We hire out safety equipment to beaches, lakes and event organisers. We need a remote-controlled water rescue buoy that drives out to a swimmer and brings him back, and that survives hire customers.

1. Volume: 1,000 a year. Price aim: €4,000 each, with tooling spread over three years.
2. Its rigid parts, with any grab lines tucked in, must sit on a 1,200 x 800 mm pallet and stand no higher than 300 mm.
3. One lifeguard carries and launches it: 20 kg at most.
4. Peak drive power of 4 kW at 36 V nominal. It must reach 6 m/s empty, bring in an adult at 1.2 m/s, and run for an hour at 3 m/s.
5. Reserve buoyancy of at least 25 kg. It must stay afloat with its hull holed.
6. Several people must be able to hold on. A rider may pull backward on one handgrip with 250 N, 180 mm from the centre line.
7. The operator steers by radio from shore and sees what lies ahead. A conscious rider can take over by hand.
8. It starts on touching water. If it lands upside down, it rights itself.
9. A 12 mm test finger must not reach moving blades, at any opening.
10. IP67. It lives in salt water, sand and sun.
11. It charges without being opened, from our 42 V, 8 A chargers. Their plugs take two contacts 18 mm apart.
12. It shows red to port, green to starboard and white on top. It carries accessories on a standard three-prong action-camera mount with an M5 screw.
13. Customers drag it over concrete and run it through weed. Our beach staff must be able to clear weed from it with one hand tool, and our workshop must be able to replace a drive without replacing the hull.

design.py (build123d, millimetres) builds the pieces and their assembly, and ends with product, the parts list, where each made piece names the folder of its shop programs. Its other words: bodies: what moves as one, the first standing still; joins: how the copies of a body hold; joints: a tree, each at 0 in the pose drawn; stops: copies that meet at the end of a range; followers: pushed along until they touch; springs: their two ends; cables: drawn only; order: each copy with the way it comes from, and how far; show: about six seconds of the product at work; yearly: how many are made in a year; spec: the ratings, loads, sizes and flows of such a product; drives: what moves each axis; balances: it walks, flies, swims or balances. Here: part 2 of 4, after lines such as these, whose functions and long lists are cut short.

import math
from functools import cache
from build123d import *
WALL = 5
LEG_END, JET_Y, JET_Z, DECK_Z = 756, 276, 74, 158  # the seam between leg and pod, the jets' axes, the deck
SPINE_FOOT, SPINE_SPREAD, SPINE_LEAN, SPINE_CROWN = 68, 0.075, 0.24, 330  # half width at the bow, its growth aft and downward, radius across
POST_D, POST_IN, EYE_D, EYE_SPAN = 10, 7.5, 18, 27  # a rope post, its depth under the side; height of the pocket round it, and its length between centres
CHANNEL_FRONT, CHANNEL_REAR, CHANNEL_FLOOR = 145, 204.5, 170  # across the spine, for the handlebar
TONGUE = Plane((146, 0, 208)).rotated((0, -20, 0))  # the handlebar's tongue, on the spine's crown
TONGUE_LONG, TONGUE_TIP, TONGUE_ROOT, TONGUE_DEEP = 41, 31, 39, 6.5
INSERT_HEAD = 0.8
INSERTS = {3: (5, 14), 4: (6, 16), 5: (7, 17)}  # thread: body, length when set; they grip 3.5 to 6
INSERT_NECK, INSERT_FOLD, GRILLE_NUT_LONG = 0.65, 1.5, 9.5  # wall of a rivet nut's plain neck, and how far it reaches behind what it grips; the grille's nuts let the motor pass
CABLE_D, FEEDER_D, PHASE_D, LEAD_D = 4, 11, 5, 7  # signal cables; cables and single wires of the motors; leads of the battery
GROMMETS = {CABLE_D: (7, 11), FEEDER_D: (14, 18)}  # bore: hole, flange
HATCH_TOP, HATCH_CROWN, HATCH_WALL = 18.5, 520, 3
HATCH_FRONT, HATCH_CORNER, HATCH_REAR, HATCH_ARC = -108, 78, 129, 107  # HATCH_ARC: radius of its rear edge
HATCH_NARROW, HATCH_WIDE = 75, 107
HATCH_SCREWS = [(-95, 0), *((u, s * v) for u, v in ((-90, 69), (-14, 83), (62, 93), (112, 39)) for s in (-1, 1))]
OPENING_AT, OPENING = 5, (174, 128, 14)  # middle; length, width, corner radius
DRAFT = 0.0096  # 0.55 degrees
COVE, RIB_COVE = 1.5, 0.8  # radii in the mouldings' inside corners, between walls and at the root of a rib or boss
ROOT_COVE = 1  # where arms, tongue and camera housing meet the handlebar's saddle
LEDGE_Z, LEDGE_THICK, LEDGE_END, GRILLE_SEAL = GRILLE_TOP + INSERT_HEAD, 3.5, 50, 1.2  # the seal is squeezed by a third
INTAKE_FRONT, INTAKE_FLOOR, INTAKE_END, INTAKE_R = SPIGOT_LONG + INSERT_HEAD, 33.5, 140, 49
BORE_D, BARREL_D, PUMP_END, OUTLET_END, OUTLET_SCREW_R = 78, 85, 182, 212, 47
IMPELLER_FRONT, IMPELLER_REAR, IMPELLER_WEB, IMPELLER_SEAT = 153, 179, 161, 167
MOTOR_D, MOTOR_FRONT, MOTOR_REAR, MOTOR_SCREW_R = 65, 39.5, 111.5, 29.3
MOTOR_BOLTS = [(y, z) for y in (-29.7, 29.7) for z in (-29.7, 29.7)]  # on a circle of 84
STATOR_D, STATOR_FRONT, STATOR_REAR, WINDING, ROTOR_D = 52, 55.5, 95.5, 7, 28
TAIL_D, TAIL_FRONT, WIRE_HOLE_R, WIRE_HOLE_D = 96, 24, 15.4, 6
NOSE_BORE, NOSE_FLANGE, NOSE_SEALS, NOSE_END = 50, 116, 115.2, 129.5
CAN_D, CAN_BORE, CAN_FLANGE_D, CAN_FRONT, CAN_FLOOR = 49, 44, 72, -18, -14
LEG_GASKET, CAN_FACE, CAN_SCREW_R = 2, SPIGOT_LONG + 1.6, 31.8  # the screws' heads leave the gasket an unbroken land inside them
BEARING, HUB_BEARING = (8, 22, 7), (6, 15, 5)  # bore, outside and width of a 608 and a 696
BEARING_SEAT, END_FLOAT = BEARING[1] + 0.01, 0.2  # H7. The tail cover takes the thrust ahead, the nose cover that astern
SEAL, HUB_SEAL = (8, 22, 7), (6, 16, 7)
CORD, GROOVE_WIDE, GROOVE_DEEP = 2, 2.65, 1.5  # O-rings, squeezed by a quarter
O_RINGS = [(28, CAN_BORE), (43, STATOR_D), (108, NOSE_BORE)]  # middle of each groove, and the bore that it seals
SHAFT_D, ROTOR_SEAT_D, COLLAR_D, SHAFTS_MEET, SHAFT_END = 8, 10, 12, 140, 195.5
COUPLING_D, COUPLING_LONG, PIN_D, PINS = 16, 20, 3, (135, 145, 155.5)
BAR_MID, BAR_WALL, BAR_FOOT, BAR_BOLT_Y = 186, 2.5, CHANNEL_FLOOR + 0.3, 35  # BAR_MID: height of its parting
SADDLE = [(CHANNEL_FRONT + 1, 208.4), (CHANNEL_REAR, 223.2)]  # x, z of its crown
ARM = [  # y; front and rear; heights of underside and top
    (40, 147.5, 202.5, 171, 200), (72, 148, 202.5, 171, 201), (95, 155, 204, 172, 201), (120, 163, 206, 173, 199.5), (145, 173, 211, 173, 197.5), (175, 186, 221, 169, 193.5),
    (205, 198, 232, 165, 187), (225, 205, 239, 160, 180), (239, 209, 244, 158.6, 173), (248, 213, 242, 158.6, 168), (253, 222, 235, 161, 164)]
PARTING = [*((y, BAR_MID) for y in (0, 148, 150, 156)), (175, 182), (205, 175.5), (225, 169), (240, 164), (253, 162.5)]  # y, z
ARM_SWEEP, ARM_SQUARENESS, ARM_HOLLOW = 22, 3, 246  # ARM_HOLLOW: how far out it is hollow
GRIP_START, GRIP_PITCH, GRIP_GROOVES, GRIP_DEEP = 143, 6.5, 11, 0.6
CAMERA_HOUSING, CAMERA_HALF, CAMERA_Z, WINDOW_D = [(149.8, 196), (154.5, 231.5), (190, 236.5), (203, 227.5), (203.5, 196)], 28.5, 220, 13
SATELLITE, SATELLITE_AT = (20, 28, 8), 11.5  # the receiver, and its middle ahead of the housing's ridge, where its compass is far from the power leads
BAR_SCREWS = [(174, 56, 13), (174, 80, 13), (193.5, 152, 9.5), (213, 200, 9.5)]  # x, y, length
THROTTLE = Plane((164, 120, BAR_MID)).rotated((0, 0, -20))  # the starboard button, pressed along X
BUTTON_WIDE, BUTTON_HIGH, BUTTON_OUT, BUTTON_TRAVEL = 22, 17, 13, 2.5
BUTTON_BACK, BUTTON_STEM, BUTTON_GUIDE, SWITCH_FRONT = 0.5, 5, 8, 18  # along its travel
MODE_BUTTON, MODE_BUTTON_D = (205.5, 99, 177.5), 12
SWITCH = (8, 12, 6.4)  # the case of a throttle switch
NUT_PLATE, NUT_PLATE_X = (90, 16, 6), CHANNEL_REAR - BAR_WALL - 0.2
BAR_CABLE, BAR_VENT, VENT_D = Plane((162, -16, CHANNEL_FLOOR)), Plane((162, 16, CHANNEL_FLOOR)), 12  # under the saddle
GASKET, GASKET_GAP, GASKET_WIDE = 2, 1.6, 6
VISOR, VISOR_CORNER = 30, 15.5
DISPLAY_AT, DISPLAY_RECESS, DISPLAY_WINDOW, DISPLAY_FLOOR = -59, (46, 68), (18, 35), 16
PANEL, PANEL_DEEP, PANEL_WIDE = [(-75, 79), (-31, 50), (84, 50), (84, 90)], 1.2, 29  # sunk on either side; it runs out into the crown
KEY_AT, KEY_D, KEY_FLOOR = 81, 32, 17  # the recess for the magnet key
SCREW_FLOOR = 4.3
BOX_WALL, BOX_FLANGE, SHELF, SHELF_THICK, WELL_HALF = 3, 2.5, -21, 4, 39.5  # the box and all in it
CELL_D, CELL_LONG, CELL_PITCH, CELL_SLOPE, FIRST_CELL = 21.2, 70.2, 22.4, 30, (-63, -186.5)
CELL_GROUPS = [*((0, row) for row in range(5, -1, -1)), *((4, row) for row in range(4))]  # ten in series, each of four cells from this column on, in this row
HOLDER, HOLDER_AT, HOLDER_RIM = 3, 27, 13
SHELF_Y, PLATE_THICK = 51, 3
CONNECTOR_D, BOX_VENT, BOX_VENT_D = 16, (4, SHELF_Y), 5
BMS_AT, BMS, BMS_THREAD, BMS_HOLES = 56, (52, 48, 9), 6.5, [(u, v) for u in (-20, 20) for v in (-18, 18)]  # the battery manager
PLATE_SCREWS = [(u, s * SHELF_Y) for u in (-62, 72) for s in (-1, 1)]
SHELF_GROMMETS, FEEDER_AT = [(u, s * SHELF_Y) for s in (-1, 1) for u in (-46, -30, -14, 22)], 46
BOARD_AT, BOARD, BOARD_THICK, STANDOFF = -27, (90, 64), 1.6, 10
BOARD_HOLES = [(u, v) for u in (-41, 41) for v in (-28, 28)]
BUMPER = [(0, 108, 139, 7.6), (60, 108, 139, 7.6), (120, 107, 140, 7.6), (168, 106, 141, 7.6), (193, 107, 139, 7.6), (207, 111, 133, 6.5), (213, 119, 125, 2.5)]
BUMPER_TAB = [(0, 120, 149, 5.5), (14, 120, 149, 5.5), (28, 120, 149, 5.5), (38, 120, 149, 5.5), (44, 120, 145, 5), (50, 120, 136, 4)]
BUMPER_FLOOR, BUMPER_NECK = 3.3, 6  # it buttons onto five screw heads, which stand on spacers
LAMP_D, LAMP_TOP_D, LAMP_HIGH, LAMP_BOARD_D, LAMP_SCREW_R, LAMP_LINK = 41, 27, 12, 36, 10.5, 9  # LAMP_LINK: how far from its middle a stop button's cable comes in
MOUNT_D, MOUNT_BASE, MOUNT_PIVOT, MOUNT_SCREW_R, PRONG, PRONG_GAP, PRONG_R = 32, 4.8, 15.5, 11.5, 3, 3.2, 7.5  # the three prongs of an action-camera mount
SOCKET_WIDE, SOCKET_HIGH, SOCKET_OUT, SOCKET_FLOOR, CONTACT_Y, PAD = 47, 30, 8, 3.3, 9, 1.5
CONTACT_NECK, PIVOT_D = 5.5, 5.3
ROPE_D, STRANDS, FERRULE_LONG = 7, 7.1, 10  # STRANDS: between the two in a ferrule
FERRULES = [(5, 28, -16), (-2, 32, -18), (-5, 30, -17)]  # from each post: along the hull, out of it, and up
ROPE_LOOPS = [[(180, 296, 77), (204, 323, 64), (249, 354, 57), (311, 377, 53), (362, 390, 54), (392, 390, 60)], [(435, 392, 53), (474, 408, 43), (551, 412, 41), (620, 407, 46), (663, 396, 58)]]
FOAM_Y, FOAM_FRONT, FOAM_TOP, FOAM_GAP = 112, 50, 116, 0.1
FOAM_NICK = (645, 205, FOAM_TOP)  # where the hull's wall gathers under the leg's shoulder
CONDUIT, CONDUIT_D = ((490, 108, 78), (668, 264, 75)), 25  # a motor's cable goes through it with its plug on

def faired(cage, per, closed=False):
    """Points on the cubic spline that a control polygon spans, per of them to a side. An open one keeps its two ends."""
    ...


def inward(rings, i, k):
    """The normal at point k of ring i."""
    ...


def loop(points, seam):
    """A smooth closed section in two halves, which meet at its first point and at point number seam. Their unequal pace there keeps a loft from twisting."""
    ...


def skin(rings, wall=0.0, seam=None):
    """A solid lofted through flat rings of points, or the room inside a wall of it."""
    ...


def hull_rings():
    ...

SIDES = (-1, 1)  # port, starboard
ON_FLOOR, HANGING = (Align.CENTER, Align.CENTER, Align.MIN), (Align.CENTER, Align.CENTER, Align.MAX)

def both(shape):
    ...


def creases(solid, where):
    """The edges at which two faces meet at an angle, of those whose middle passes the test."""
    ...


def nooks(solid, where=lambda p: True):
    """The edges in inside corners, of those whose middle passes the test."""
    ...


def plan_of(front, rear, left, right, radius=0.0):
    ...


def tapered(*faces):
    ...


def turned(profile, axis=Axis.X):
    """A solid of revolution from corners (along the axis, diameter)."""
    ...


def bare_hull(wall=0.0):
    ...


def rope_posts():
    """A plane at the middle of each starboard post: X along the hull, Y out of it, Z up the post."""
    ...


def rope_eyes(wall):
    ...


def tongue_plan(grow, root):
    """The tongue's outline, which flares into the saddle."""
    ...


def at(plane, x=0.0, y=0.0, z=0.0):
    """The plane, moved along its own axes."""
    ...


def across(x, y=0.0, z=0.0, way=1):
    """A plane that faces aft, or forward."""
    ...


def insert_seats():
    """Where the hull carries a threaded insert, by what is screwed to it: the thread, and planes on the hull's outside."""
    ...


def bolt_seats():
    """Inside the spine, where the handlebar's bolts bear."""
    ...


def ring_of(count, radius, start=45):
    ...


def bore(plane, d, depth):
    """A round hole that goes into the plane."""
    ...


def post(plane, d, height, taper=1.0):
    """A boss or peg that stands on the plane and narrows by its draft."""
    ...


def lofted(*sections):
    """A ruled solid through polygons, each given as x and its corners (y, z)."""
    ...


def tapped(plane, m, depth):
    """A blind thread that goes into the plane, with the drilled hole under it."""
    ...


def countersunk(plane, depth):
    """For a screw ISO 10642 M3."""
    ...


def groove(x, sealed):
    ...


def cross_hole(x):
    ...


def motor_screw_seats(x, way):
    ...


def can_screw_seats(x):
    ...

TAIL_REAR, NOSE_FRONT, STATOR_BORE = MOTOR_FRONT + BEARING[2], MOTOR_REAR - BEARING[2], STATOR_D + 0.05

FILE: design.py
TAIL_COVER = [(TAIL_FRONT, CAN_BORE - 1.1), (TAIL_FRONT + 1, CAN_BORE - 0.1), (INTAKE_FLOOR, CAN_BORE - 0.1), (INTAKE_FLOOR, TAIL_D - 1), (INTAKE_FLOOR + 0.5, TAIL_D), (MOTOR_FRONT - 0.5, TAIL_D),
              (MOTOR_FRONT, TAIL_D - 1), (MOTOR_FRONT, STATOR_D - 0.05), (TAIL_REAR - 1, STATOR_D - 0.05), (TAIL_REAR, STATOR_D - 1)]
TAIL_POCKET = [(TAIL_FRONT, 38), (TAIL_FRONT + 0.5, 37), (INTAKE_FLOOR, 37)]
TAIL_SEAT = [(MOTOR_FRONT - 2, 18), (MOTOR_FRONT, 18), (MOTOR_FRONT, BEARING_SEAT), (TAIL_REAR - 0.5, BEARING_SEAT), (TAIL_REAR, BEARING[1] + 0.6)]
MOTOR_TUBE = [(MOTOR_FRONT, MOTOR_D - 0.6), (MOTOR_FRONT + 0.3, MOTOR_D), (MOTOR_REAR - 0.3, MOTOR_D), (MOTOR_REAR, MOTOR_D - 0.6)]
TUBE_BORE = [(MOTOR_FRONT, STATOR_BORE + 0.8), (MOTOR_FRONT + 1, STATOR_BORE), (STATOR_REAR, STATOR_BORE), (STATOR_REAR, NOSE_BORE), (MOTOR_REAR - 1, NOSE_BORE), (MOTOR_REAR, NOSE_BORE + 0.8)]
NOSE_COVER = [(NOSE_FRONT, NOSE_BORE - 1.1), (NOSE_FRONT + 1, NOSE_BORE - 0.1), (MOTOR_REAR, NOSE_BORE - 0.1), (MOTOR_REAR, MOTOR_D), (NOSE_FLANGE - 0.5, MOTOR_D), (NOSE_FLANGE, MOTOR_D - 1),
              (NOSE_FLANGE, 50), (NOSE_END, 28)]
NOSE_SEATS = [(NOSE_FRONT, BEARING[1] + 0.6), (NOSE_FRONT + 0.5, BEARING_SEAT), (MOTOR_REAR, BEARING_SEAT), (MOTOR_REAR, 18), (NOSE_SEALS, 18), (NOSE_SEALS, SEAL[1]), (NOSE_END - 0.8, SEAL[1]), (NOSE_END, SEAL[1] + 0.6)]
CAN = [(CAN_FRONT, CAN_D - 2), (CAN_FRONT + 1, CAN_D), (CAN_FACE, CAN_D), (CAN_FACE, CAN_FLANGE_D - 0.6), (CAN_FACE + 0.3, CAN_FLANGE_D), (INTAKE_FLOOR, CAN_FLANGE_D)]
CAN_INSIDE = [(CAN_FRONT, GROMMETS[FEEDER_D][0]), (CAN_FLOOR, GROMMETS[FEEDER_D][0]), (CAN_FLOOR, CAN_BORE), (INTAKE_FLOOR - 1, CAN_BORE), (INTAKE_FLOOR, CAN_BORE + 0.8)]
MOTOR_SHAFT = [(MOTOR_FRONT, SHAFT_D - 0.8), (MOTOR_FRONT + 0.4, SHAFT_D), (TAIL_REAR, SHAFT_D), (TAIL_REAR, ROTOR_SEAT_D), (NOSE_FRONT - END_FLOAT, ROTOR_SEAT_D), (NOSE_FRONT - END_FLOAT, SHAFT_D),
               (SHAFTS_MEET - 2.2, SHAFT_D), (SHAFTS_MEET - 0.2, SHAFT_D - 1.4)]
COLLAR, THREAD_START, THREAD_END = SHAFTS_MEET + COUPLING_LONG / 2, IMPELLER_SEAT - 2, PUMP_END - 1.5
IMPELLER_SHAFT = [(SHAFTS_MEET + 0.2, SHAFT_D - 0.8), (SHAFTS_MEET + 0.6, SHAFT_D), (COLLAR, SHAFT_D), (COLLAR, COLLAR_D), (IMPELLER_FRONT, COLLAR_D), (IMPELLER_FRONT, SHAFT_D), (THREAD_END - 1, SHAFT_D),
                  (THREAD_END, HUB_BEARING[0]), (SHAFT_END - 0.6, HUB_BEARING[0]), (SHAFT_END, HUB_BEARING[0] - 0.5)]
COUPLING = [(COLLAR - COUPLING_LONG, COUPLING_D - 1), (COLLAR - COUPLING_LONG + 0.5, COUPLING_D), (COLLAR - 0.5, COUPLING_D), (COLLAR, COUPLING_D - 1)]
COUPLING_BORE = [(COLLAR - COUPLING_LONG, SHAFT_D + 0.8), (COLLAR - COUPLING_LONG + 0.4, SHAFT_D + 0.02), (COLLAR - 0.4, SHAFT_D + 0.02), (COLLAR, SHAFT_D + 0.8)]


def filled(outline, axis=Axis.X):
    """All that lies between a turned outline and its axis."""
    return turned([(outline[0][0], 0), *outline, (outline[-1][0], 0)], axis)


def make_tail_cover():
    with BuildPart() as cover:
        add(filled(TAIL_COVER))
        add([filled(TAIL_POCKET), filled(TAIL_SEAT), groove(*O_RINGS[0]), groove(*O_RINGS[1])], mode=Mode.SUBTRACT)
        add([bore(seat, d, TAIL_REAR - TAIL_FRONT) for d, seat in tail_holes()], mode=Mode.SUBTRACT)
        add([countersunk(seat, TAIL_THICK) for seat in motor_screw_seats(INTAKE_FLOOR, -1)], mode=Mode.SUBTRACT)
        add([bore(seat, 3, TAIL_THICK) for seat in can_screw_seats(INTAKE_FLOOR)], mode=Mode.SUBTRACT)  # tapped M3
    return cover.part


def wire_seats():
    return [across(TAIL_REAR, y, z) for y, z in ring_of(3, WIRE_HOLE_R, 90)]


def tail_holes():
    """For the bolts into the hull, and the motor's three wires."""
    return [*((5.5, across(MOTOR_FRONT, y, z)) for y, z in MOTOR_BOLTS), *((WIRE_HOLE_D, seat) for seat in wire_seats())]


TAIL_THICK, TUBE_THREAD = MOTOR_FRONT - INTAKE_FLOOR, 9


def tube_threads():
    return motor_screw_seats(MOTOR_FRONT, -1) + motor_screw_seats(MOTOR_REAR, 1)


def make_motor_tube():
    with BuildPart() as tube:
        add(turned(MOTOR_TUBE + TUBE_BORE[::-1]))
        add([tapped(seat, 3, TUBE_THREAD) for seat in tube_threads()], mode=Mode.SUBTRACT)
    return tube.part


def make_nose_cover():
    with BuildPart() as cover:
        add(turned(NOSE_COVER + NOSE_SEATS[::-1]))
        add([groove(*O_RINGS[2]), *(bore(seat, 3.4, NOSE_FLANGE - MOTOR_REAR) for seat in motor_screw_seats(NOSE_FLANGE, 1))], mode=Mode.SUBTRACT)
    return cover.part


def make_controller_can():
    with BuildPart() as can:
        add(turned(CAN + CAN_INSIDE[::-1]))
        add([countersunk(seat, INTAKE_FLOOR - CAN_FACE) for seat in can_screw_seats(CAN_FACE)], mode=Mode.SUBTRACT)
    return can.part


def make_motor_shaft():
    with BuildPart() as shaft:
        add(filled(MOTOR_SHAFT))
        add(cross_hole(PINS[0]), mode=Mode.SUBTRACT)
    return shaft.part


def make_impeller_shaft():
    """Threaded M8 from THREAD_START to THREAD_END."""
    with BuildPart() as shaft:
        add(filled(IMPELLER_SHAFT))
        add([cross_hole(x) for x in PINS[1:]], mode=Mode.SUBTRACT)
    return shaft.part


def make_coupling():
    with BuildPart() as coupling:
        add(turned(COUPLING + COUPLING_BORE[::-1]))
        add([cross_hole(x) for x in PINS[:2]], mode=Mode.SUBTRACT)
    return coupling.part


def make_leg_gasket():
    with BuildPart() as gasket:
        with BuildSketch():
            Circle(CAN_FLANGE_D / 2)
            Circle(CAN_D / 2 + 0.5, mode=Mode.SUBTRACT)
        extrude(amount=LEG_GASKET)
    return gasket.part


# ---------------------------------------------------------------- Handlebar

def looked_up(rows, first):
    """The row of a table, between its lines, whose first figure is given."""
    a, b = next(((a, b) for a, b in zip(rows, rows[1:]) if first <= b[0]), rows[-2:])
    return [p + (q - p) * (first - a[0]) / (b[0] - a[0]) for p, q in zip(a, b)]


ARM_ROWS, PARTING_ROWS = faired(ARM, 8), faired(PARTING, 8)


def arm_ring(y, inset, turns):
    """Points round the starboard arm, in degrees from its front edge over the top. On the grip the ring stands square to the arm."""
    skew = math.tan(math.radians(ARM_SWEEP)) * looked_up([(0, 0), (ARM[2][0], 0), (GRIP_START - 6, 1), (ARM[6][0] + 4, 1), (ARM[-1][0], 0), (300, 0)], y)[1]
    middle, points = sum(looked_up(ARM_ROWS, y)[1:3]) / 2, []
    for turn in turns:
        c, s = math.cos(math.radians(turn)), math.sin(math.radians(turn))
        reach, spot = (abs(c) ** ARM_SQUARENESS + abs(s) ** ARM_SQUARENESS) ** (-1 / ARM_SQUARENESS), y
        for _ in range(6):
            (_, front, rear, low, high), (_, mid) = looked_up(ARM_ROWS, spot), looked_up(PARTING_ROWS, spot)
            x = (front + rear) / 2 - ((rear - front) / 2 - 1.07 * inset) * c * reach
            spot = y - skew * (x - middle)
        points.append(Vector(x, spot, mid + ((high - mid if s > 0 else mid - low) - 1.03 * inset) * s * reach))
    return points


def arm_half(up):
    """The upper or lower half of the starboard arm: root, grooved grip and tip."""
    def section(y, inset=0.0):
        points = arm_ring(y, inset, [k * (12 if up else -12) for k in range(16)])
        return Wire([Edge.make_spline(points, parameters=list(range(16))), Edge.make_line(points[-1], points[0])])

    grooves = [section(GRIP_START + k * GRIP_PITCH + dy, deep) for k in range(GRIP_GROOVES) for dy, deep in ((-0.9, 0), (0, GRIP_DEEP), (0.9, 0))]
    root = Solid.make_loft([*(section(y) for y in range(ARM[1][0] - 16, GRIP_START - 6, 12)), grooves[0]])
    root = Solid(Shell([Face(f.outer_wire()) if abs(f.center().Z - BAR_MID) < 0.01 else f for f in root.faces()]))  # its parting is a true plane
    tip = [section(y) for y in (215, 221, 227, 233, 238, 242, 246, 249, 251.5, ARM[-1][0])]
    return [root, Solid.make_loft(grooves, ruled=True), Solid.make_loft([grooves[-1], *tip])]


def arm_room():
    stations = [*range(ARM[1][0] - 20, ARM_HOLLOW - 18, 12), *(ARM_HOLLOW - d for d in (17, 10, 4, 0))]
    return Solid.make_loft([loop(arm_ring(y, BAR_WALL + GRIP_DEEP / 2, range(90, 450, 15)), 12) for y in stations])


def drafted(plane, outline, up, down, taper=2):
    """A block with its outline on the parting, which narrows above and below it. Either height may be zero."""
    with BuildPart() as block:
        for amount in (up, -down):
            if amount:
                extrude(plane * outline, amount=amount, taper=taper)
    return block.part


def saddle(wall):
    """The bar's middle, flush with the spine."""
    def section(x, top):
        half = SPINE_FOOT + SPINE_SPREAD * x + SPINE_LEAN * (DECK_Z - BAR_MID) - wall
        edge = top - wall - half ** 2 / 2 / SPINE_CROWN
        shoulder, low = half - SPINE_LEAN * (edge - BAR_MID), BAR_FOOT + wall
        with BuildSketch(across(x)) as face:
            with BuildLine():
                Polyline((shoulder, edge), (half, BAR_MID), (half - 1, low), (1 - half, low), (-half, BAR_MID), (-shoulder, edge))
                ThreePointArc((-shoulder, edge), (0, top - wall), (shoulder, edge))
            make_face()
            fillet(face.vertices().group_by(Axis.Y)[-1], 7 - wall)
        return face.sketch.face()

    (front, _), (rear, _) = SADDLE
    with BuildPart() as block:
        with BuildSketch(Plane.XZ) as side:
            lean = 0.7 if wall else -0.7  # under the tongue the core forms the outside too
            Polygon((front + wall + 0.7, BAR_MID), (front + wall + 1, BAR_FOOT + wall), (rear - wall - 0.3, BAR_FOOT + wall), (rear - wall, BAR_MID), (rear - wall - 0.7, 240), (front + wall + 0.7 + lean, 240), align=None)
            fillet(side.vertices().group_by(Axis.Y)[0], 4 - wall)
        extrude(amount=100, both=True)
        add(tapered(*(section(*end) for end in SADDLE)), mode=Mode.INTERSECT)
    return block.part


def saddle_room(up):
    """The saddle's inside, with the corners of the upper or of the lower shell rounded."""
    with BuildPart() as room:
        add(saddle(BAR_WALL))
        fillet(creases(room.part, lambda p: p.Z > BAR_MID + 1 if up else p.Z < BAR_MID - 1), BAR_WALL / 2)
    return room.part


def camera_housing(wall):
    with BuildPart() as housing:
        with BuildSketch(Plane.XZ):
            Polygon(*CAMERA_HOUSING[::-1], align=None)
            if wall:
                offset(amount=-wall)
        extrude(amount=CAMERA_HALF, both=True)
        add(lofted(*((x, [(wall - CAMERA_HALF, 196), (CAMERA_HALF - wall, 196), (CAMERA_HALF - wall - 5, 240), (wall + 5 - CAMERA_HALF, 240)]) for x in (CHANNEL_FRONT, CHANNEL_REAR))), mode=Mode.INTERSECT)
        fillet([e for e in housing.edges() if e.center().Z > 200], 3.2 - wall)
    return housing.part


def camera_seat():
    """On the housing's front face, looking forward."""
    (x0, z0), (x1, z1) = CAMERA_HOUSING[:2]
    return Plane((x0 + (x1 - x0) * (CAMERA_Z - z0) / (z1 - z0), 0, CAMERA_Z), x_dir=(0, 1, 0), z_dir=(z0 - z1, 0, x1 - x0))


def satellite_seat():
    """Under the housing's roof, looking down."""
    front, ridge = (Vector(x, 0, z) for x, z in CAMERA_HOUSING[1:3])
    along = ridge - front
    return at(Plane(ridge, x_dir=along, z_dir=(along.Z, 0, -along.X)), -SATELLITE_AT, 0, BAR_WALL)


def tongue():
    with BuildPart() as plate:
        with BuildSketch(Plane.YZ), Locations((0, -SPINE_CROWN)):
            Circle(SPINE_CROWN)
            Circle(SPINE_CROWN - BAR_WALL, mode=Mode.SUBTRACT)
        extrude(amount=2 * TONGUE_LONG, both=True)
        extrude(tongue_plan(0, 1.2), amount=10, both=True, mode=Mode.INTERSECT)
    return TONGUE * plate.part


def throttle_pod(up, down):
    """The bulge round a throttle button, and the guard on its inner side."""
    half = BUTTON_WIDE / 2
    with BuildPart() as pod:
        add(drafted(THROTTLE, plan_of(-4, 16, -half - 5, half + 5, 4), up * 12, down * 12, 5))
        fillet(pod.edges().group_by(Axis.Z)[-1 if up else 0], 2)
        add(drafted(THROTTLE, plan_of(2 - BUTTON_OUT, 6, -half - 15, -half - 0.6, 2), up * 9.5, down * 9.5))
    return pod.part


def button_section(grow):
    """Across a throttle button, whose mould parts at its flange."""
    with BuildSketch(Plane.YZ) as section:
        RectangleRounded(BUTTON_WIDE + 2 * grow, BUTTON_HIGH + 2 * grow, 4 + grow)
    return section.sketch.face()


def mode_bulge(wall):
    """Under the arm, for a button that faces aft."""
    x, y, z = MODE_BUTTON
    r = 9.5 - wall
    with BuildPart() as bulge:
        with BuildSketch(across(x - 32)):
            with BuildLine():
                Polyline((y - r, z), (y - r - 0.3, BAR_MID), (y + r + 0.3, BAR_MID), (y + r, z))
                ThreePointArc((y + r, z), (y, z - r), (y - r, z))
            make_face()
        extrude(amount=34)
        split(bisect_by=mode_seat().offset(-wall), keep=Keep.BOTTOM)
        split(bisect_by=Plane((x - 14, y, z - 9.5), z_dir=(1, 0, 1.2)).offset(wall))
    return bulge.part


def mode_seat():
    return across(*MODE_BUTTON).rotated((0, 1, 0))


def rib(plane, front, rear, left, right, up):
    """A rib that grows from a shell's floor to the plane."""
    return drafted(plane, plan_of(front, rear, left, right), 30 * up, 30 * (not up), -0.6)


def screw_seat(x, y):
    """Where a screw of the shells bears, facing down."""
    return Plane((x, y, looked_up(PARTING_ROWS, abs(y))[1] - BAR_WALL), z_dir=(0, 0, -1))


@cache
def bar_rooms():
    half = BUTTON_WIDE / 2
    pod = drafted(THROTTLE, plan_of(BUTTON_BACK - 2.15, 16, -half - 2.3, half + 2.3, 1), 9.7, 9.7, 1)
    guard = drafted(THROTTLE, plan_of(2 + BAR_WALL - BUTTON_OUT, 11, -half - 15 + BAR_WALL, -half - 5, 0.6), 7, 7, 1)
    with BuildPart() as room:
        add([camera_housing(BAR_WALL), *both(arm_room()), *both(pod), *both(guard)], clean=False)
    return room.part


def bar_windows():
    """Half in each shell: for the throttle buttons and the bolts."""
    return [*both(THROTTLE * Solid.extrude(button_section(0.25).moved(Pos(-6, 0, 0)), (BUTTON_BACK + 4.5, 0, 0))), *(bore(seat, 6.6, WALL + BAR_WALL + 1) for seat in bolt_seats())]


def bar_shell(up):
    """What the two shells share: the skin, the ribs, the screw bosses, and the ways of the buttons and bolts."""
    side = Keep.TOP if up else Keep.BOTTOM
    stops = [rib(THROTTLE, BUTTON_BACK + BUTTON_TRAVEL + 0.08, BUTTON_GUIDE + 1, s * 9.5 - 0.8, s * 9.5 + 0.8, up) for s in SIDES]
    inside = [*stops, rib(THROTTLE, BUTTON_GUIDE, BUTTON_GUIDE + 1.8, -14, 14, up), rib(Plane.XY.offset(BAR_MID), NUT_PLATE_X - NUT_PLATE[2] - 9, NUT_PLATE_X - NUT_PLATE[2] - 0.5, 44, 45.6, up),
              *(post(Plane(screw_seat(x, y).origin), 7, 45, -0.6) if up else post(screw_seat(x, y).offset(-6), 10, 30, -0.6) for x, y, _ in BAR_SCREWS)]
    if not up:  # the switch's bed
        inside.append(rib(THROTTLE.offset(-SWITCH[2] / 2), SWITCH_FRONT, SWITCH_FRONT + SWITCH[0], -1.2, 1.2, up))
    with BuildPart() as room:
        add([saddle_room(up), bar_rooms(), *([] if up else both(mode_bulge(BAR_WALL)))], clean=False)
        add([copy for shape in inside for copy in both(shape)], mode=Mode.SUBTRACT, clean=False)
    middle = saddle(0)
    with BuildPart() as shell:
        add(middle)
        split(bisect_by=Plane.XY.offset(BAR_MID), keep=side)
        add([*(copy for shape in (*arm_half(up), throttle_pod(up, not up)) for copy in both(shape)), *([camera_housing(0), tongue()] if up else both(mode_bulge(0)))], clean=False)
        add([room.part, *bar_windows(), *both(THROTTLE * bore(across(BUTTON_GUIDE + 3), BUTTON_STEM + 0.3, 4))], mode=Mode.SUBTRACT, clean=False)
    at_boss = lambda p: any(math.hypot(p.X - x, abs(p.Y) - y) < 5.5 for x, y, _ in BAR_SCREWS)
    at_tongue = lambda p: p.X < CAMERA_HOUSING[0][0] and abs(p.Y) < ARM[1][0] - 20
    body = shell.part.fillet(RIB_COVE, [e for e in nooks(shell.part, at_boss) if at_boss(e @ 0)])
    roots = [e for e in nooks(body, lambda p: abs(p.Y) < ARM[2][0] and not at_tongue(p)) if middle.shell().distance_to(e @ 0.5) < 0.05]  # of the arms and the camera's housing
    if up:
        roots.append(min(nooks(body, lambda p: at_tongue(p) and abs(p.Y) < 1), key=lambda e: (e @ 0.5).Z))  # under the tongue
    return body.fillet(ROOT_COVE, roots)


def upper_moulding():
    with BuildPart() as shell:
        add(bar_shell(True), clean=False)
        add([bore(screw_seat(x, s * y), 2.4, length + 0.8) for x, y, length in BAR_SCREWS for s in SIDES], mode=Mode.SUBTRACT, clean=False)
    return shell.part


def make_upper_shell():
    with BuildPart() as shell:
        add(upper_moulding(), clean=False)
        add(bore(camera_seat().offset(1), WINDOW_D, BAR_WALL + 1.5), mode=Mode.SUBTRACT, clean=False)
    return shell.part


def lower_moulding():
    seats = [screw_seat(x, s * y) for x, y, _ in BAR_SCREWS for s in SIDES]
    with BuildPart() as shell:
        add(bar_shell(False), clean=False)
        add([seat * turned([(-8, 0), (-8, 3.2), (0, 3.2), (0, 6), (16, 6.4), (16, 0)], Axis.Z) for seat in seats], mode=Mode.SUBTRACT, clean=False)
    return shell.part


def lower_shell_holes():
    """Over the deck's grommet and vent, and for the mode buttons."""
    under = lambda seat: Plane((seat.origin.X, seat.origin.Y, BAR_FOOT), z_dir=(0, 0, -1))
    return [(12, under(BAR_CABLE)), (18, under(BAR_VENT)), *((MODE_BUTTON_D, at(mode_seat(), (s - 1) * MODE_BUTTON[1])) for s in SIDES)]


def make_lower_shell():
    with BuildPart() as shell:
        add(lower_moulding(), clean=False)
        add([bore(seat.offset(1), d, BAR_WALL + 3) for d, seat in lower_shell_holes()], mode=Mode.SUBTRACT, clean=False)
    return shell.part


def make_throttle_button():
    """A hollow cap with a flange that keeps it in, and a stem that carries the spring and presses the switch."""
    flange_at, roof = BUTTON_BACK - 2, 2.5 - BUTTON_OUT
    with BuildPart() as button:
        extrude(button_section(0).moved(Pos(flange_at, 0, 0)), amount=-BUTTON_OUT - flange_at, taper=0.6)
        chamfer(button.faces().sort_by(Axis.X)[0].edges(), 2)
        with BuildSketch(across(flange_at)):
            RectangleRounded(BUTTON_WIDE + 3.4, BUTTON_HIGH + 1.4, 3)
        extrude(amount=2)
        extrude(button_section(-2.2).moved(Pos(BUTTON_BACK, 0, 0)), amount=roof - BUTTON_BACK, taper=1, mode=Mode.SUBTRACT)
        add(turned([(roof, 0), (roof, BUTTON_STEM + 0.3), (SWITCH_FRONT - 4, BUTTON_STEM - 0.2), (SWITCH_FRONT - 4, 2.3), (roof + 9, 2), (roof + 9, 0)]))
    return button.part


SPRING_WIRE, SPRING_D, SPRING_LONG = 0.6, 7.2, BUTTON_GUIDE + BUTTON_OUT - 2.5


def make_throttle_spring():
    with BuildPart() as spring:
        with BuildSketch():
            Circle(SPRING_D / 2)
            Circle(SPRING_D / 2 - SPRING_WIRE, mode=Mode.SUBTRACT)
        extrude(amount=SPRING_LONG)
    return spring.part


def make_nut_plate():
    """Tapped M6 twice."""
    with BuildPart() as plate:
        with BuildSketch():
            RectangleRounded(*NUT_PLATE[:2], 3)
            with GridLocations(2 * BAR_BOLT_Y, 1, 2, 1):
                Circle(3, mode=Mode.SUBTRACT)
        extrude(amount=NUT_PLATE[2])
    return plate.part


def make_camera_window():
    with BuildPart() as window:
        Cylinder(WINDOW_D / 2 - 0.1, 2, align=ON_FLOOR)
    return window.part


# ---------------------------------------------------------------- Hatch and battery box: X along the seat, Z up from it

def hatch_plan(inset):
    front, corner, radius, spread = HATCH_FRONT + inset, HATCH_CORNER - inset, HATCH_ARC - inset, (HATCH_WIDE - HATCH_NARROW) / (HATCH_CORNER - HATCH_FRONT)
    side = lambda u: HATCH_NARROW + spread * (u - HATCH_FRONT) - inset * math.hypot(1, spread)
    nook = math.sqrt(radius ** 2 - (corner + HATCH_ARC - HATCH_REAR) ** 2)
    with BuildSketch() as plan:
        with BuildLine():
            Polyline((corner, nook), (corner, side(corner)), (front, side(front)), (front, -side(front)), (corner, -side(corner)), (corner, -nook))
            ThreePointArc((corner, -nook), (HATCH_REAR - inset, 0), (corner, nook))
        make_face()
        fillet([v for v in plan.vertices() if abs(abs(v.Y) - nook) > 1], 6 - inset)
        fillet([v for v in plan.vertices() if abs(abs(v.Y) - nook) < 0.01], 12 + inset)
    return plan.sketch.face()


def hatch_block(wall):
    return tapered(Pos(0, 0, INSERT_HEAD) * hatch_plan(wall), Pos(0, 0, VISOR + 1) * hatch_plan(wall + 0.8))


def under_crown(top, radius=HATCH_CROWN):
    """All that lies under an arc across the hatch."""
    with BuildPart() as room:
        with BuildSketch(Plane.YZ):
            with BuildLine():
                y = HATCH_WIDE + 5
                z = top - radius + math.sqrt(radius ** 2 - y * y)
                Polyline((y, z), (y, -30), (-y, -30), (-y, z))
                ThreePointArc((-y, z), (0, top), (y, z))
            make_face()
        extrude(amount=HATCH_REAR + 5, both=True)
    return room.part


def opening_plan(grow):
    long, wide, r = OPENING
    return plan_of(OPENING_AT - long / 2 - grow, OPENING_AT + long / 2 + grow, -wide / 2 - grow, wide / 2 + grow, r + grow)


def hatch_recesses(wall):
    """The flats on which display and magnet key lie."""
    (long, wide), lift = DISPLAY_RECESS, 4 + wall
    with BuildPart() as recesses:
        with BuildSketch(Plane.XY.offset(DISPLAY_FLOOR - wall)) as plan:
            with Locations((DISPLAY_AT + 3, 0)):
                Rectangle(long + 2 * wall, wide + 2 * wall)
            chamfer(plan.vertices(), 9)
        extrude(amount=lift, taper=-15)
        add(post(Plane((KEY_AT, 0, KEY_FLOOR - wall)), KEY_D + 2 * wall, lift, -15))
    return recesses.part

def make_hatch():
    seal = Plane.XY.offset(2 * GASKET_GAP + BOX_FLANGE)
    screws = [Plane((u, v, INSERT_HEAD)) for u, v in HATCH_SCREWS]
    crown_edges = lambda part: part.faces().filter_by(GeomType.CYLINDER).sort_by(SortBy.AREA)[-1].edges()
    with BuildPart() as visor:
        with BuildSketch(Plane.XZ):
            Polygon((HATCH_FRONT - 1, 0), (HATCH_FRONT + 6.3, 0), (HATCH_FRONT + 4.2, VISOR), (HATCH_FRONT - 1, VISOR), align=None)
        extrude(amount=HATCH_WIDE, both=True)
        add(under_crown(VISOR, HATCH_NARROW ** 2 / 2 / (VISOR - VISOR_CORNER)), mode=Mode.INTERSECT)
        add(hatch_block(0), mode=Mode.INTERSECT)
    with BuildPart() as root:  # a cove behind the visor, which stops short of the rounded sides
        add([visor.part, under_crown(HATCH_TOP)])
        fillet(max(nooks(root.part, lambda p: p.X > HATCH_FRONT + 2), key=lambda e: e.length), COVE)
        with Locations((HATCH_FRONT + 6, 0, HATCH_TOP)):
            Box(6, 2 * HATCH_NARROW - 8, VISOR, mode=Mode.INTERSECT)
    with BuildPart() as panels:
        with BuildSketch() as plan:
            Polygon(*PANEL, align=None)
            fillet(plan.vertices().group_by(Axis.Y)[0], 14)
        extrude(amount=VISOR)
        v, crown = PANEL[1][1], lambda v: HATCH_TOP - v * v / 2 / HATCH_CROWN
        split(bisect_by=Plane((0, v, crown(v) - PANEL_DEEP), z_dir=(0, crown(v) - PANEL_DEEP - crown(v + PANEL_WIDE), PANEL_WIDE)))
    with BuildPart() as room:
        add(hatch_block(HATCH_WALL))
        add(under_crown(HATCH_TOP - HATCH_WALL - 0.3), mode=Mode.INTERSECT)
        fillet(crown_edges(room), COVE)
        with BuildSketch(seal):  # the rib that presses on the gaskets
            add(opening_plan(0.5 + GASKET_WIDE / 2 + 1.2))
            add(opening_plan(0.5 + GASKET_WIDE / 2 - 1.2), mode=Mode.SUBTRACT)
        extrude(amount=HATCH_TOP, taper=-1, mode=Mode.SUBTRACT)
        fillet(creases(room.part, lambda p: p.Z > seal.origin.Z + 1), RIB_COVE)
        add([hatch_recesses(HATCH_WALL), *(post(seat, 12.4, HATCH_TOP, -1) for seat in screws)], mode=Mode.SUBTRACT)
    with BuildPart() as hatch:
        add(hatch_block(0))
        add(under_crown(HATCH_TOP), mode=Mode.INTERSECT)
        fillet(crown_edges(hatch), 2.5)
        add([visor.part, root.part])
        add(room.part, mode=Mode.SUBTRACT)
        free_posts = [e for e in nooks(hatch.part) if e.is_closed]
        fillet([*free_posts, *nooks(hatch.part, lambda p: abs(p.Z - KEY_FLOOR + HATCH_WALL) < 0.01 and abs(p.Y) < KEY_D / 2)], RIB_COVE)  # and the rib, where it passes under the key
        add([*both(panels.part), hatch_recesses(0)], mode=Mode.SUBTRACT)
        add([seat * turned([(0, 0), (0, 4.5), (SCREW_FLOOR - INSERT_HEAD, 4.5), (SCREW_FLOOR - INSERT_HEAD, 8.2), (HATCH_TOP, 8.6), (HATCH_TOP, 0)], Axis.Z) for seat in screws], mode=Mode.SUBTRACT)
        with Locations((DISPLAY_AT, 0, DISPLAY_FLOOR)):
            Box(*DISPLAY_WINDOW, 1.5, align=HANGING, mode=Mode.SUBTRACT)
            Box(DISPLAY_WINDOW[0] - 3, DISPLAY_WINDOW[1] - 3, HATCH_WALL, align=HANGING, mode=Mode.SUBTRACT)
    return hatch.part


def make_display_window():
    with BuildPart() as window:
        with BuildSketch():
            RectangleRounded(DISPLAY_WINDOW[0] - 0.3, DISPLAY_WINDOW[1] - 0.3, 0.8)
        extrude(amount=1.5)
    return window.part


def make_hatch_gasket():
    with BuildPart() as gasket:
        with BuildSketch():
            add(opening_plan(0.5 + GASKET_WIDE))
            add(opening_plan(0.5), mode=Mode.SUBTRACT)  # the coves at the battery box's flange centre it
        extrude(amount=GASKET)
    return gasket.part


def cell_at(column, row):
    """The cells lie across the box, close-packed on a floor that is level in the hull."""
    slope = math.radians(CELL_SLOPE)
    return FIRST_CELL[0] + column * CELL_PITCH * math.cos(slope), FIRST_CELL[1] + (column * math.sin(slope) + row) * CELL_PITCH


def group_cells(column, row):
    return [cell_at(column + k, row) for k in range(4)]


CELLS = [cell for group in CELL_GROUPS for cell in group_cells(*group)]
PACK_FRONT, PACK_REAR = FIRST_CELL[0] - HOLDER_RIM, cell_at(7, 0)[0] + HOLDER_RIM


def well_floor(u, below=0.0):
    slope = math.radians(CELL_SLOPE)
    return FIRST_CELL[1] + (u - FIRST_CELL[0]) * math.tan(slope) - (HOLDER_RIM + below) / math.cos(slope)


def well(wall):
    """The deep part of the battery box. It reaches up past the coves of the shelf."""
    top = SHELF + 2 * COVE
    with BuildPart() as part:
        extrude(Plane.XY.offset(top) * plan_of(PACK_FRONT - 2 - wall, PACK_REAR + 1.2 + wall, -WELL_HALF - wall, WELL_HALF + wall, 4 + wall), amount=well_floor(PACK_FRONT - 9, 9) - top, taper=0.55)
        split(bisect_by=Plane((0, 0, well_floor(0, wall))).rotated((0, -CELL_SLOPE, 0)))
        fillet(part.faces().sort_by(Axis.Z)[0].edges(), COVE + wall)
    return part.part


def make_battery_box():
    shelf, top = SHELF - SHELF_THICK, GASKET_GAP + BOX_FLANGE + GASKET
    tray = Solid.extrude_taper(Plane.XY.offset(top) * opening_plan(-0.5 - BOX_WALL), (0, 0, SHELF - top), 1)
    collars = tray & Pos(FEEDER_AT, 0, SHELF) * Box(CONNECTOR_D, OPENING[1], 4 * COVE)  # the cove stops at the collars of the motors' connectors
    with BuildPart() as room:
        add(tray)
        fillet(room.edges().group_by(Axis.Z)[0], COVE)
        add([well(0), collars])
    with BuildPart() as surround:
        extrude(Plane.XY.offset(GASKET_GAP) * opening_plan(2 * GASKET_WIDE), amount=shelf - COVE - GASKET_GAP)
        extrude(Plane.XY.offset(GASKET_GAP) * opening_plan(-0.5), amount=shelf - COVE - GASKET_GAP, taper=1, mode=Mode.SUBTRACT)
    with BuildPart() as box:
        extrude(Plane.XY.offset(shelf) * opening_plan(0.5 + GASKET_WIDE), amount=GASKET_GAP + BOX_FLANGE - shelf)
        extrude(Plane.XY.offset(top) * opening_plan(-0.5), amount=-2 * GASKET)  # the rim that keeps the upper gasket in place
        add(well(BOX_WALL))
        fillet(nooks(box.part), COVE)
        add(surround.part, mode=Mode.SUBTRACT)
        fillet(nooks(box.part, lambda p: p.Z > 0), COVE)
        add([post(Plane((u, v, shelf), z_dir=(0, 0, -1)), 10, 8) for u, v in PLATE_SCREWS])
        add([room.part, *(bore(Plane((u, v, SHELF)), 5, 9.5) for u, v in PLATE_SCREWS)], mode=Mode.SUBTRACT)  # heat-set inserts M4
        holes = [*((GROMMETS[CABLE_D][0], u, v) for u, v in SHELF_GROMMETS), *((CONNECTOR_D, FEEDER_AT, s * SHELF_Y) for s in SIDES), (BOX_VENT_D, *BOX_VENT)]
        add([post(Plane((u, v, SHELF), z_dir=(0, 0, -1)), d, SHELF_THICK + COVE, 0.6) for d, u, v in holes], mode=Mode.SUBTRACT)
    return box.part


def make_cell_holder():
    """Drawn flat: X along the seat, Y up from it. It stands on the box's floor and reaches up to the clamp plate."""
    ends = (PACK_FRONT, PACK_REAR)
    with BuildPart() as holder:
        with BuildSketch() as plan:
            Polygon(*((u, well_floor(u)) for u in ends), *((u, SHELF) for u in ends[::-1]), align=None)
            fillet(plan.vertices(), 8)
            with Locations(*CELLS):
                Circle(CELL_D / 2 + 0.05, mode=Mode.SUBTRACT)
            with Locations(cell_at(0, 6), cell_at(1, 6), cell_at(4, 4), cell_at(5, 4)):  # ways for the leads
                Circle(CELL_D / 2 - 2, mode=Mode.SUBTRACT)
        extrude(amount=HOLDER)
    return holder.part


def make_pack_pad():
    """Foam between the cells' strips and the box."""
    ends = (PACK_FRONT + 6, PACK_REAR - 6)
    with BuildPart() as pad:
        with BuildSketch() as plan:
            Polygon(*((u, well_floor(u, -20)) for u in ends), (ends[1], cell_at(7, 2)[1] + 6), (ends[0], cell_at(0, 4)[1] + 3), align=None)
            fillet(plan.vertices(), 5)
        extrude(amount=4)
    return pad.part


LEAD_SLOT = (22, 0, 8, 40)  # in the clamp plate: middle, width and length


def plate_plan():
    with BuildSketch() as plan:
        add(plan_of(PACK_FRONT + 1, PACK_REAR - 1, 2.5 - WELL_HALF, WELL_HALF - 2.5))
        for u in {u for u, _ in PLATE_SCREWS}:
            add(plan_of(u - 7, u + 7, -SHELF_Y - 6, SHELF_Y + 6))
        fillet(plan.vertices(), 2.5)
        with Locations(*PLATE_SCREWS):
            Circle(2.25, mode=Mode.SUBTRACT)
        with Locations(*((BOARD_AT + u, v) for u, v in BOARD_HOLES)):
            Circle(2.1, mode=Mode.SUBTRACT)  # self-clinching standoffs M3
        with Locations(*((BMS_AT + u, v) for u, v in BMS_HOLES)):
            Circle(1.7, mode=Mode.SUBTRACT)
        with Locations(LEAD_SLOT[:2]):
            SlotOverall(LEAD_SLOT[3], LEAD_SLOT[2], rotation=90, mode=Mode.SUBTRACT)
    return plan.sketch.face()


def make_clamp_plate():
    with BuildPart() as plate:
        extrude(plate_plan(), amount=PLATE_THICK)
    return plate.part


def make_control_board():
    with BuildPart() as board:
        with BuildSketch():
            RectangleRounded(*BOARD, 3)
            with Locations(*BOARD_HOLES):
                Circle(1.6, mode=Mode.SUBTRACT)
        extrude(amount=BOARD_THICK)
    return board.part


# ---------------------------------------------------------------- Fittings on the hull

def hull_side(y):
    """Up the bow, on either side, at the frame whose widest point lies at y: height, point and outward normal."""
    rings = hull_rings()
    widest = lambda i: rings[i][5][1]
    i = next(i for i in range(len(rings) // 2, len(rings)) if abs(y) <= widest(i + 1))
    t, mirror_y = (abs(y) - widest(i)) / (widest(i + 1) - widest(i)), math.copysign(1, y)
    rows = []
    for k in range(-2, 17):
        ends = [(Vector(rings[n][k]), -inward(rings, n, k % len(rings[n]))) for n in (i, i + 1)]
        point, normal = (a + (b - a) * t for a, b in zip(*ends))
        rows.append((point.Z, point.X, mirror_y * point.Y, normal.X, mirror_y * normal.Y, normal.Z))
    return rows


def bow_strip(table, gap, per):
    """A half-round strip that lies on the bow."""
    rings = []
    for y, low, high, thick in faired([(-r[0], *r[1:]) for r in table[:0:-1]] + table, per):
        side, ring = hull_side(y), []
        for k in range(24):
            c, s = math.cos(k * math.tau / 24), math.sin(k * math.tau / 24)
            z, x, across_y, *normal = looked_up(side, (low + high) / 2 + (high - low) / 2 * c)
            ring.append(Vector(x, across_y, z) + Vector(*normal) * (gap + 0.8 + ((thick - 0.8) * s ** 0.7 if s > 0 else -0.8 * (-s) ** 0.3)))
        rings.append(ring)
    return skin(rings)


def bumper_pockets():
    """Blind buttonholes in its back."""
    outline = [(-2, 8), (INSERT_HEAD, 8), (INSERT_HEAD, BUMPER_NECK), (BUMPER_FLOOR, BUMPER_NECK), (BUMPER_FLOOR, 7.8), (BUMPER_FLOOR + 1, 7.8), (BUMPER_FLOOR + 2.3, 4.6)]
    return [seat * filled(outline, Axis.Z) for seat in insert_seats()["bumper"][1]]


def make_bumper():
    with BuildPart() as bumper:
        add([bow_strip(BUMPER, 0.2, 2), bow_strip(BUMPER_TAB, 0.6, 1)])
        add(bumper_pockets(), mode=Mode.SUBTRACT)
    return bumper.part


def lamp_plate(d, screw_hole, thick):
    with BuildPart() as plate:
        with BuildSketch():
            Circle(d / 2)
            Circle(CABLE_D / 2 + 0.1, mode=Mode.SUBTRACT)
            with GridLocations(2 * LAMP_SCREW_R, 1, 2, 1):
                Circle(screw_hole / 2, mode=Mode.SUBTRACT)
            with GridLocations(1, 2 * LAMP_LINK, 1, 2):
                Circle(CABLE_D / 2 + 0.1, mode=Mode.SUBTRACT)
        extrude(amount=thick)
    return plate.part


def make_lamp_gasket():
    return lamp_plate(LAMP_D, 6.8, 1)


def make_lamp_board():
    return lamp_plate(LAMP_BOARD_D, 3.2, BOARD_THICK)


def make_lens():
    """Its rim takes the lamp's board, and stands on the gasket."""
    top, rim = LAMP_HIGH - INSERT_HEAD, BOARD_THICK + 1.8
    with BuildPart() as lens:
        with BuildSketch(Plane.XZ) as section:
            Polygon((LAMP_BOARD_D / 2 + 0.1, 0), (LAMP_D / 2, 0), (LAMP_D / 2 - 0.3, rim - 0.8), (LAMP_BOARD_D / 2 - 0.5, rim + 0.6), (LAMP_TOP_D / 2, top), (0, top + 0.5), (0, top - 1.5), (LAMP_TOP_D / 2 - 1.2, top - 2),
                    (LAMP_BOARD_D / 2 - 1.8, BOARD_THICK), (LAMP_BOARD_D / 2 + 0.1, BOARD_THICK), align=None)
            fillet([v for v in section.vertices() if v.X > 0 and v.Y > rim], 1.5)
        revolve(axis=Axis.Z)
    return lens.part


def mount_pivot(y):
    return Plane((0, y, MOUNT_PIVOT), x_dir=(1, 0, 0), z_dir=(0, math.copysign(1, y), 0))


PRONGS_HALF = 1.5 * PRONG + PRONG_GAP


def pivot_hole():
    return post(mount_pivot(-1).offset(-2 * PRONGS_HALF), PIVOT_D + 0.5, 3 * PRONGS_HALF + 1.5, 0.55)


def head_recess(x, m):
    """Over the head of a rivet nut, so that a fitting is drawn down onto the hull itself."""
    return post(Plane((x, 0, 0)), INSERTS[m][0] + 1.8, INSERT_HEAD + 0.1)


def make_mount():
    with BuildPart() as prongs:
        with BuildSketch(Plane.XZ):
            with BuildLine():
                Polyline((PRONG_R, MOUNT_PIVOT), (PRONG_R + 0.3, MOUNT_BASE), (-PRONG_R - 0.3, MOUNT_BASE), (-PRONG_R, MOUNT_PIVOT))
                ThreePointArc((-PRONG_R, MOUNT_PIVOT), (0, MOUNT_PIVOT + PRONG_R), (PRONG_R, MOUNT_PIVOT))
            make_face()
        extrude(amount=2 * PRONGS_HALF, both=True)
        with BuildSketch(Plane.YZ):
            for k in (-1, 0, 1):
                y, half = k * (PRONG + PRONG_GAP), lambda z: PRONG / 2 - DRAFT * (z - MOUNT_PIVOT)
                Polygon((y - half(0), 0), (y + half(0), 0), (y + half(30), 30), (y - half(30), 30), align=None)
        extrude(amount=MOUNT_D, both=True, mode=Mode.INTERSECT)
    with BuildPart() as mount:
        add([turned([(0, 0), (0, MOUNT_D), (MOUNT_BASE - 1, MOUNT_D - 0.4), (MOUNT_BASE, MOUNT_D - 2), (MOUNT_BASE, 0)], Axis.Z), prongs.part])
        add([pivot_hole(), *(head_recess(s * MOUNT_SCREW_R, 3) for s in SIDES), *(countersunk(Plane((s * MOUNT_SCREW_R, 0, MOUNT_BASE)), MOUNT_BASE) for s in SIDES)], mode=Mode.SUBTRACT)
    return mount.part


def socket_plan(inset):
    """The oval of the charging socket; its inside is keyed by a nose at the top."""
    with BuildSketch() as plan:
        SlotOverall(SOCKET_WIDE - 2 * inset, SOCKET_HIGH - 2 * inset)
        if inset:
            with Locations((0, SOCKET_HIGH / 2 - 3)):
                Circle(1.5 + inset, mode=Mode.SUBTRACT)
    return plan.sketch.face()


def make_charging_socket():
    with BuildPart() as socket:
        extrude(socket_plan(0), amount=SOCKET_OUT, taper=2)
        extrude(Plane.XY.offset(SOCKET_FLOOR) * socket_plan(3.5), amount=SOCKET_OUT, taper=-1, mode=Mode.SUBTRACT)
        with Locations((0, SOCKET_HIGH / 2, SOCKET_OUT)):
            Box(5, 9, 2.5, align=HANGING, mode=Mode.SUBTRACT)
        add([hole for s in SIDES for hole in (head_recess(s * CONTACT_Y, 4), post(Plane((s * CONTACT_Y, 0, 0)), CONTACT_NECK + 0.3, SOCKET_FLOOR))], mode=Mode.SUBTRACT)
    return socket.part


def make_socket_pad():
    with BuildPart() as pad:
        with BuildSketch():
            add(socket_plan(3.7))
            with GridLocations(2 * CONTACT_Y, 1, 2, 1):
                Circle(CONTACT_NECK / 2, mode=Mode.SUBTRACT)
        extrude(amount=PAD)
    return pad.part


# Studs as (z, diameter), from the tip of the thread to the head; each has a relief at its shoulder, and a hexagon socket
CONTACT_HEAD = SOCKET_FLOOR + 0.8 * PAD - INSERT_HEAD  # the neck seats on its rivet nut, and the head squeezes the pad by a fifth
CONTACT = [(-12, 3), (-11.5, 4), (0, 4), (0, CONTACT_NECK), (CONTACT_HEAD, CONTACT_NECK), (CONTACT_HEAD, 7.5), (CONTACT_HEAD + 3, 7.5), (CONTACT_HEAD + 3.5, 6.5)]
ELECTRODE = [(-13, 3.8), (-12.4, 5), (0, 5), (0, 12), (1.5, 12), (3.5, 8)]
KEY_AF, KEY_DEEP, RELIEF, RELIEF_DEEP = 3, 2.2, 2, 0.55


def stud(outline):
    top, m = Plane.XY.offset(outline[-1][0]), outline[1][1]
    with BuildPart() as part:
        add(filled(outline, Axis.Z))
        add(turned([(0, m), (0, m - 2 * RELIEF_DEEP), (-RELIEF, m - 2 * RELIEF_DEEP), (-RELIEF, m)], Axis.Z), mode=Mode.SUBTRACT)
        with BuildSketch(top):
            RegularPolygon(KEY_AF / 2, 6, major_radius=False)
        extrude(amount=-KEY_DEEP, mode=Mode.SUBTRACT)
        add(top * turned([(0, 0), (0, KEY_AF), (-KEY_DEEP - 0.5, KEY_AF), (-KEY_DEEP - 0.5 - 0.3 * KEY_AF, 0)], Axis.Z), mode=Mode.SUBTRACT)
    return part.part


def make_contact():
    """Threaded M4."""
    return stud(CONTACT)


def make_electrode():
    """Threaded M5."""
    return stud(ELECTRODE)


def ferrule_seats():
    """At the middle of each starboard ferrule: X across its two strands, Z along them away from the post."""
    seats = []
    for (x, y, z), eye in zip(FERRULES, rope_posts()):
        spot = eye.from_local_coords((x, y, z))
        way = (spot - eye.from_local_coords((0, 5, 0))).normalized()
        seats.append(Plane(spot, x_dir=eye.x_dir - way * eye.x_dir.dot(way), z_dir=way))
    return seats


@cache
def make_starboard_rope():
    """One length, with an eye round each of the three posts."""
    lay, r, back = STRANDS / 2, 10, (POST_D + ROPE_D) / 2 + 0.1
    runs, leaving = [], None
    for n, (ferrule, eye) in enumerate(zip(ferrule_seats(), rope_posts())):
        tails = (9 * (n == 0), 7 * (n == len(FERRULES) - 1))
        ends = [[ferrule.from_local_coords((s * lay, 0, z)) for z in (FERRULE_LONG / 2 + tail, -FERRULE_LONG / 2)] for s, tail in zip(SIDES, tails)]
        turn = [eye.from_local_coords((x, y - back, -1)) for x, y in ((-r, r), (0, 0), (r, r))]
        if leaving:
            runs.append(Edge.make_spline([leaving[0], *map(Vector, ROPE_LOOPS[n - 1]), ends[0][0]], [leaving[1], -ferrule.z_dir], scale=False))
        runs += [Edge.make_line(*ends[0]), Edge.make_bezier(ends[0][1], ends[0][1] - ferrule.z_dir * 9, turn[0] + eye.y_dir * 10, turn[0]), Edge.make_three_point_arc(*turn),
                 Edge.make_bezier(turn[2], turn[2] + eye.y_dir * 10, ends[1][1] - ferrule.z_dir * 9, ends[1][1]), Edge.make_line(*ends[1][::-1])]
        leaving = (ends[1][0], ferrule.z_dir)
    with BuildPart() as rope:
        with BuildSketch(Plane(runs[0] @ 0, z_dir=runs[0] % 0)):
            Circle(ROPE_D / 2)
        sweep(path=Wire(runs))
        with Locations(*(seat.location for seat in ferrule_seats())):  # the ferrules squeeze the strands together
            Box(ROPE_D, ROPE_D - 1, FERRULE_LONG - 1)
    return rope.part


def mirrored(piece):
    with BuildPart() as other:
        add(mirror(piece, Plane.XZ, mode=Mode.PRIVATE), clean=False)
    return other.part


def make_port_rope():
    return mirrored(make_starboard_rope())


def make_ferrule():
    with BuildPart() as ferrule:
        with BuildSketch():
            SlotCenterToCenter(STRANDS, ROPE_D + 3.6)
            SlotCenterToCenter(STRANDS, ROPE_D, mode=Mode.SUBTRACT)
        extrude(amount=FERRULE_LONG / 2, both=True)
    return ferrule.part


def conduit_seat(side):
    start, end = (Vector(x, side * y, z) for x, y, z in CONDUIT)
    return Plane(start, z_dir=end - start)


def make_conduit():
    with BuildPart() as conduit:
        with BuildSketch():
            Circle(CONDUIT_D / 2)
            Circle(CONDUIT_D / 2 - 1.5, mode=Mode.SUBTRACT)
        extrude(amount=math.dist(*CONDUIT))
    return conduit.part


@cache
def make_starboard_foam():
    """Poured in, it takes the shape of the hull, and shrinks a little off the wall."""
    with BuildPart() as foam:
        with Locations((FOAM_FRONT, FOAM_Y, 0)):
            Box(LEG_END - FOAM_FRONT, JET_Y, FOAM_TOP, align=Align.MIN)
        split(bisect_by=conduit_seat(1).offset(math.dist(*CONDUIT) - 2), keep=Keep.BOTTOM)
        add(bare_hull(WALL + FOAM_GAP), mode=Mode.INTERSECT, clean=False)
        add([conduit_seat(1).offset(-30) * Solid.make_cylinder(CONDUIT_D / 2, 300), *rope_eyes(WALL + 2)], mode=Mode.SUBTRACT, clean=False)
        with Locations(FOAM_NICK):
            Box(30, 24, 12, mode=Mode.SUBTRACT)
    return foam.part


def make_port_foam():
    return mirrored(make_starboard_foam())


# ---------------------------------------------------------------- Bought parts

def make_turned(*profile):
    """A round part from corners (z, diameter)."""
    with BuildPart() as part:
        add(turned(profile, Axis.Z))
    return part.part


def make_sleeve(inside, outside, length):
    return make_turned((0, inside), (0, outside), (length, outside), (length, inside))


def make_block(length, width, height):
    with BuildPart() as block:
        Box(length, width, height, align=ON_FLOOR)
        chamfer(block.edges().filter_by(Axis.Z), min(0.8, width / 4))
    return block.part


@cache
def make_screw(head, m, length):
    """Its origin is the middle of the face that bears on the work, or of the flat top of a countersunk head."""
    d, high, key = {("cap", 3): (5.5, 3, 2.5), ("cap", 4): (7, 4, 3), ("cap", 5): (8.5, 5, 4), ("cap", 6): (10, 6, 5), ("button", 3): (5.7, 1.65, 2), ("button", 4): (7.6, 2.2, 2.5),
                    ("countersunk", 3): (6.72, 0, 2), ("pan", 2.9): (5.5, 2.4, 1.6)}[head, m]
    shape = {"cap": [(0, m), (0, d), (high - 0.3, d), (high, d - 0.6)], "button": [(0, m), (0, d), (0.15 * high, d), (0.65 * high, 0.76 * d), (high, 0.45 * d)],
             "countersunk": [((m - d) / 2, m), (0, d)], "pan": [(0, m), (0, d), (0.55 * high, d), (high, 0.65 * d)]}[head]
    tip = [(-length, 0.2 * m), (0.8 * m - length, m)] if head == "pan" else [(-length, 0.8 * m), (0.1 * m - length, m)]
    with BuildPart() as screw:
        add(filled(tip + shape, Axis.Z))
        with BuildSketch(Plane.XY.offset(high)):
            RegularPolygon(key / 2, 6, major_radius=False)
        extrude(amount=-0.35 * m, mode=Mode.SUBTRACT)
    return screw.part


def make_nut(m, flats, high, crown, blind):
    """A hexagon with a collar or a dome on it; blind: how deep its thread goes."""
    with BuildPart() as nut:
        with BuildSketch():
            RegularPolygon(flats / 2, 6, major_radius=False)
        extrude(amount=high)
        add(filled(crown, Axis.Z))
        Cylinder(m / 2, blind, align=ON_FLOOR, mode=Mode.SUBTRACT)
    return nut.part


def rivet_nut_outline(m, grip, length):
    # From the start of the thread over neck and head, whose underside is z = 0, to the inner end. The bulge that setting raises behind the wall is left off
    d, fold = INSERTS[m][0], -grip - INSERT_FOLD
    neck = d - 2 * INSERT_NECK
    return [(fold, m), (fold, neck), (INSERT_HEAD, neck), (INSERT_HEAD, d + 1.5), (0, d + 1.5), (0, d), (0.5 - length, d), (-length, d - 1)]


def make_rivet_nut(m):
    """Closed at its inner end."""
    length = INSERTS[m][1]
    return make_turned(*rivet_nut_outline(m, WALL, length), (-length, 0), (1 - length, 0), (1 - length, m))


def make_grille_nut():
    """Open at its inner end: it has water on both sides."""
    return make_turned(*rivet_nut_outline(4, LEDGE_THICK, GRILLE_NUT_LONG), (-GRILLE_NUT_LONG, 4))


def make_grommet(d, panel):
    """Its waist is squeezed by the hole."""
    hole, rim = GROMMETS[d]
    return make_turned((1.5, d), (1.5, rim - 1), (0, rim), (0, hole + 0.5), (-panel, hole + 0.5), (-panel, hole + 2), (-panel - 1.5, hole - 1), (-panel - 1.5, d))


def make_o_ring(sealed):
    with BuildPart() as ring:
        Torus(sealed / 2 - GROOVE_DEEP + CORD / 2, CORD / 2)
    return ring.part


def make_lip_seal(d, outside, w):
    """Its air side lies on z = 0; the sprung lip faces the water."""
    r, h = d / 2, (outside - d) / 2
    ring = [(0.93, 0), (1, 0.1), (1, 0.9), (0.93, 1), (0.76, 1), (0.72, 0.95), (0.72, 0.28)]
    lip = [(0.3, 0.28), (0.25, 0.42), (0.3, 0.56), (0.3, 0.76), (0.36, 0.8), (0.36, 0.88), (0.3, 0.95), (0.23, 0.95), (0, 0.72), (0.205, 0.28), (0.22, 0)]
    with BuildPart() as seal:
        with BuildSketch(Plane.XZ):
            Polygon(*((r + a * h, b * w) for a, b in ring), *((r + a * w, b * w) for a, b in lip), align=None)
            with Locations((r + 0.34 * w, 0.66 * w)):
                Circle(0.07 * w)  # the garter spring
        revolve(axis=Axis.Z)
    return seal.part


def make_spring_pin():
    """ISO 8752, as it sits in its hole; it runs down from z = 0."""
    with BuildPart() as pin:
        Cylinder(PIN_D / 2, COUPLING_D, align=HANGING)
        chamfer(pin.edges().filter_by(GeomType.CIRCLE), 0.6, 0.3)
        Cylinder(PIN_D / 2 - 0.6, COUPLING_D, align=HANGING, mode=Mode.SUBTRACT)
        with Locations((0, -PIN_D / 2)):
            Box(0.36, PIN_D, COUPLING_D, align=HANGING, mode=Mode.SUBTRACT)
    return pin.part
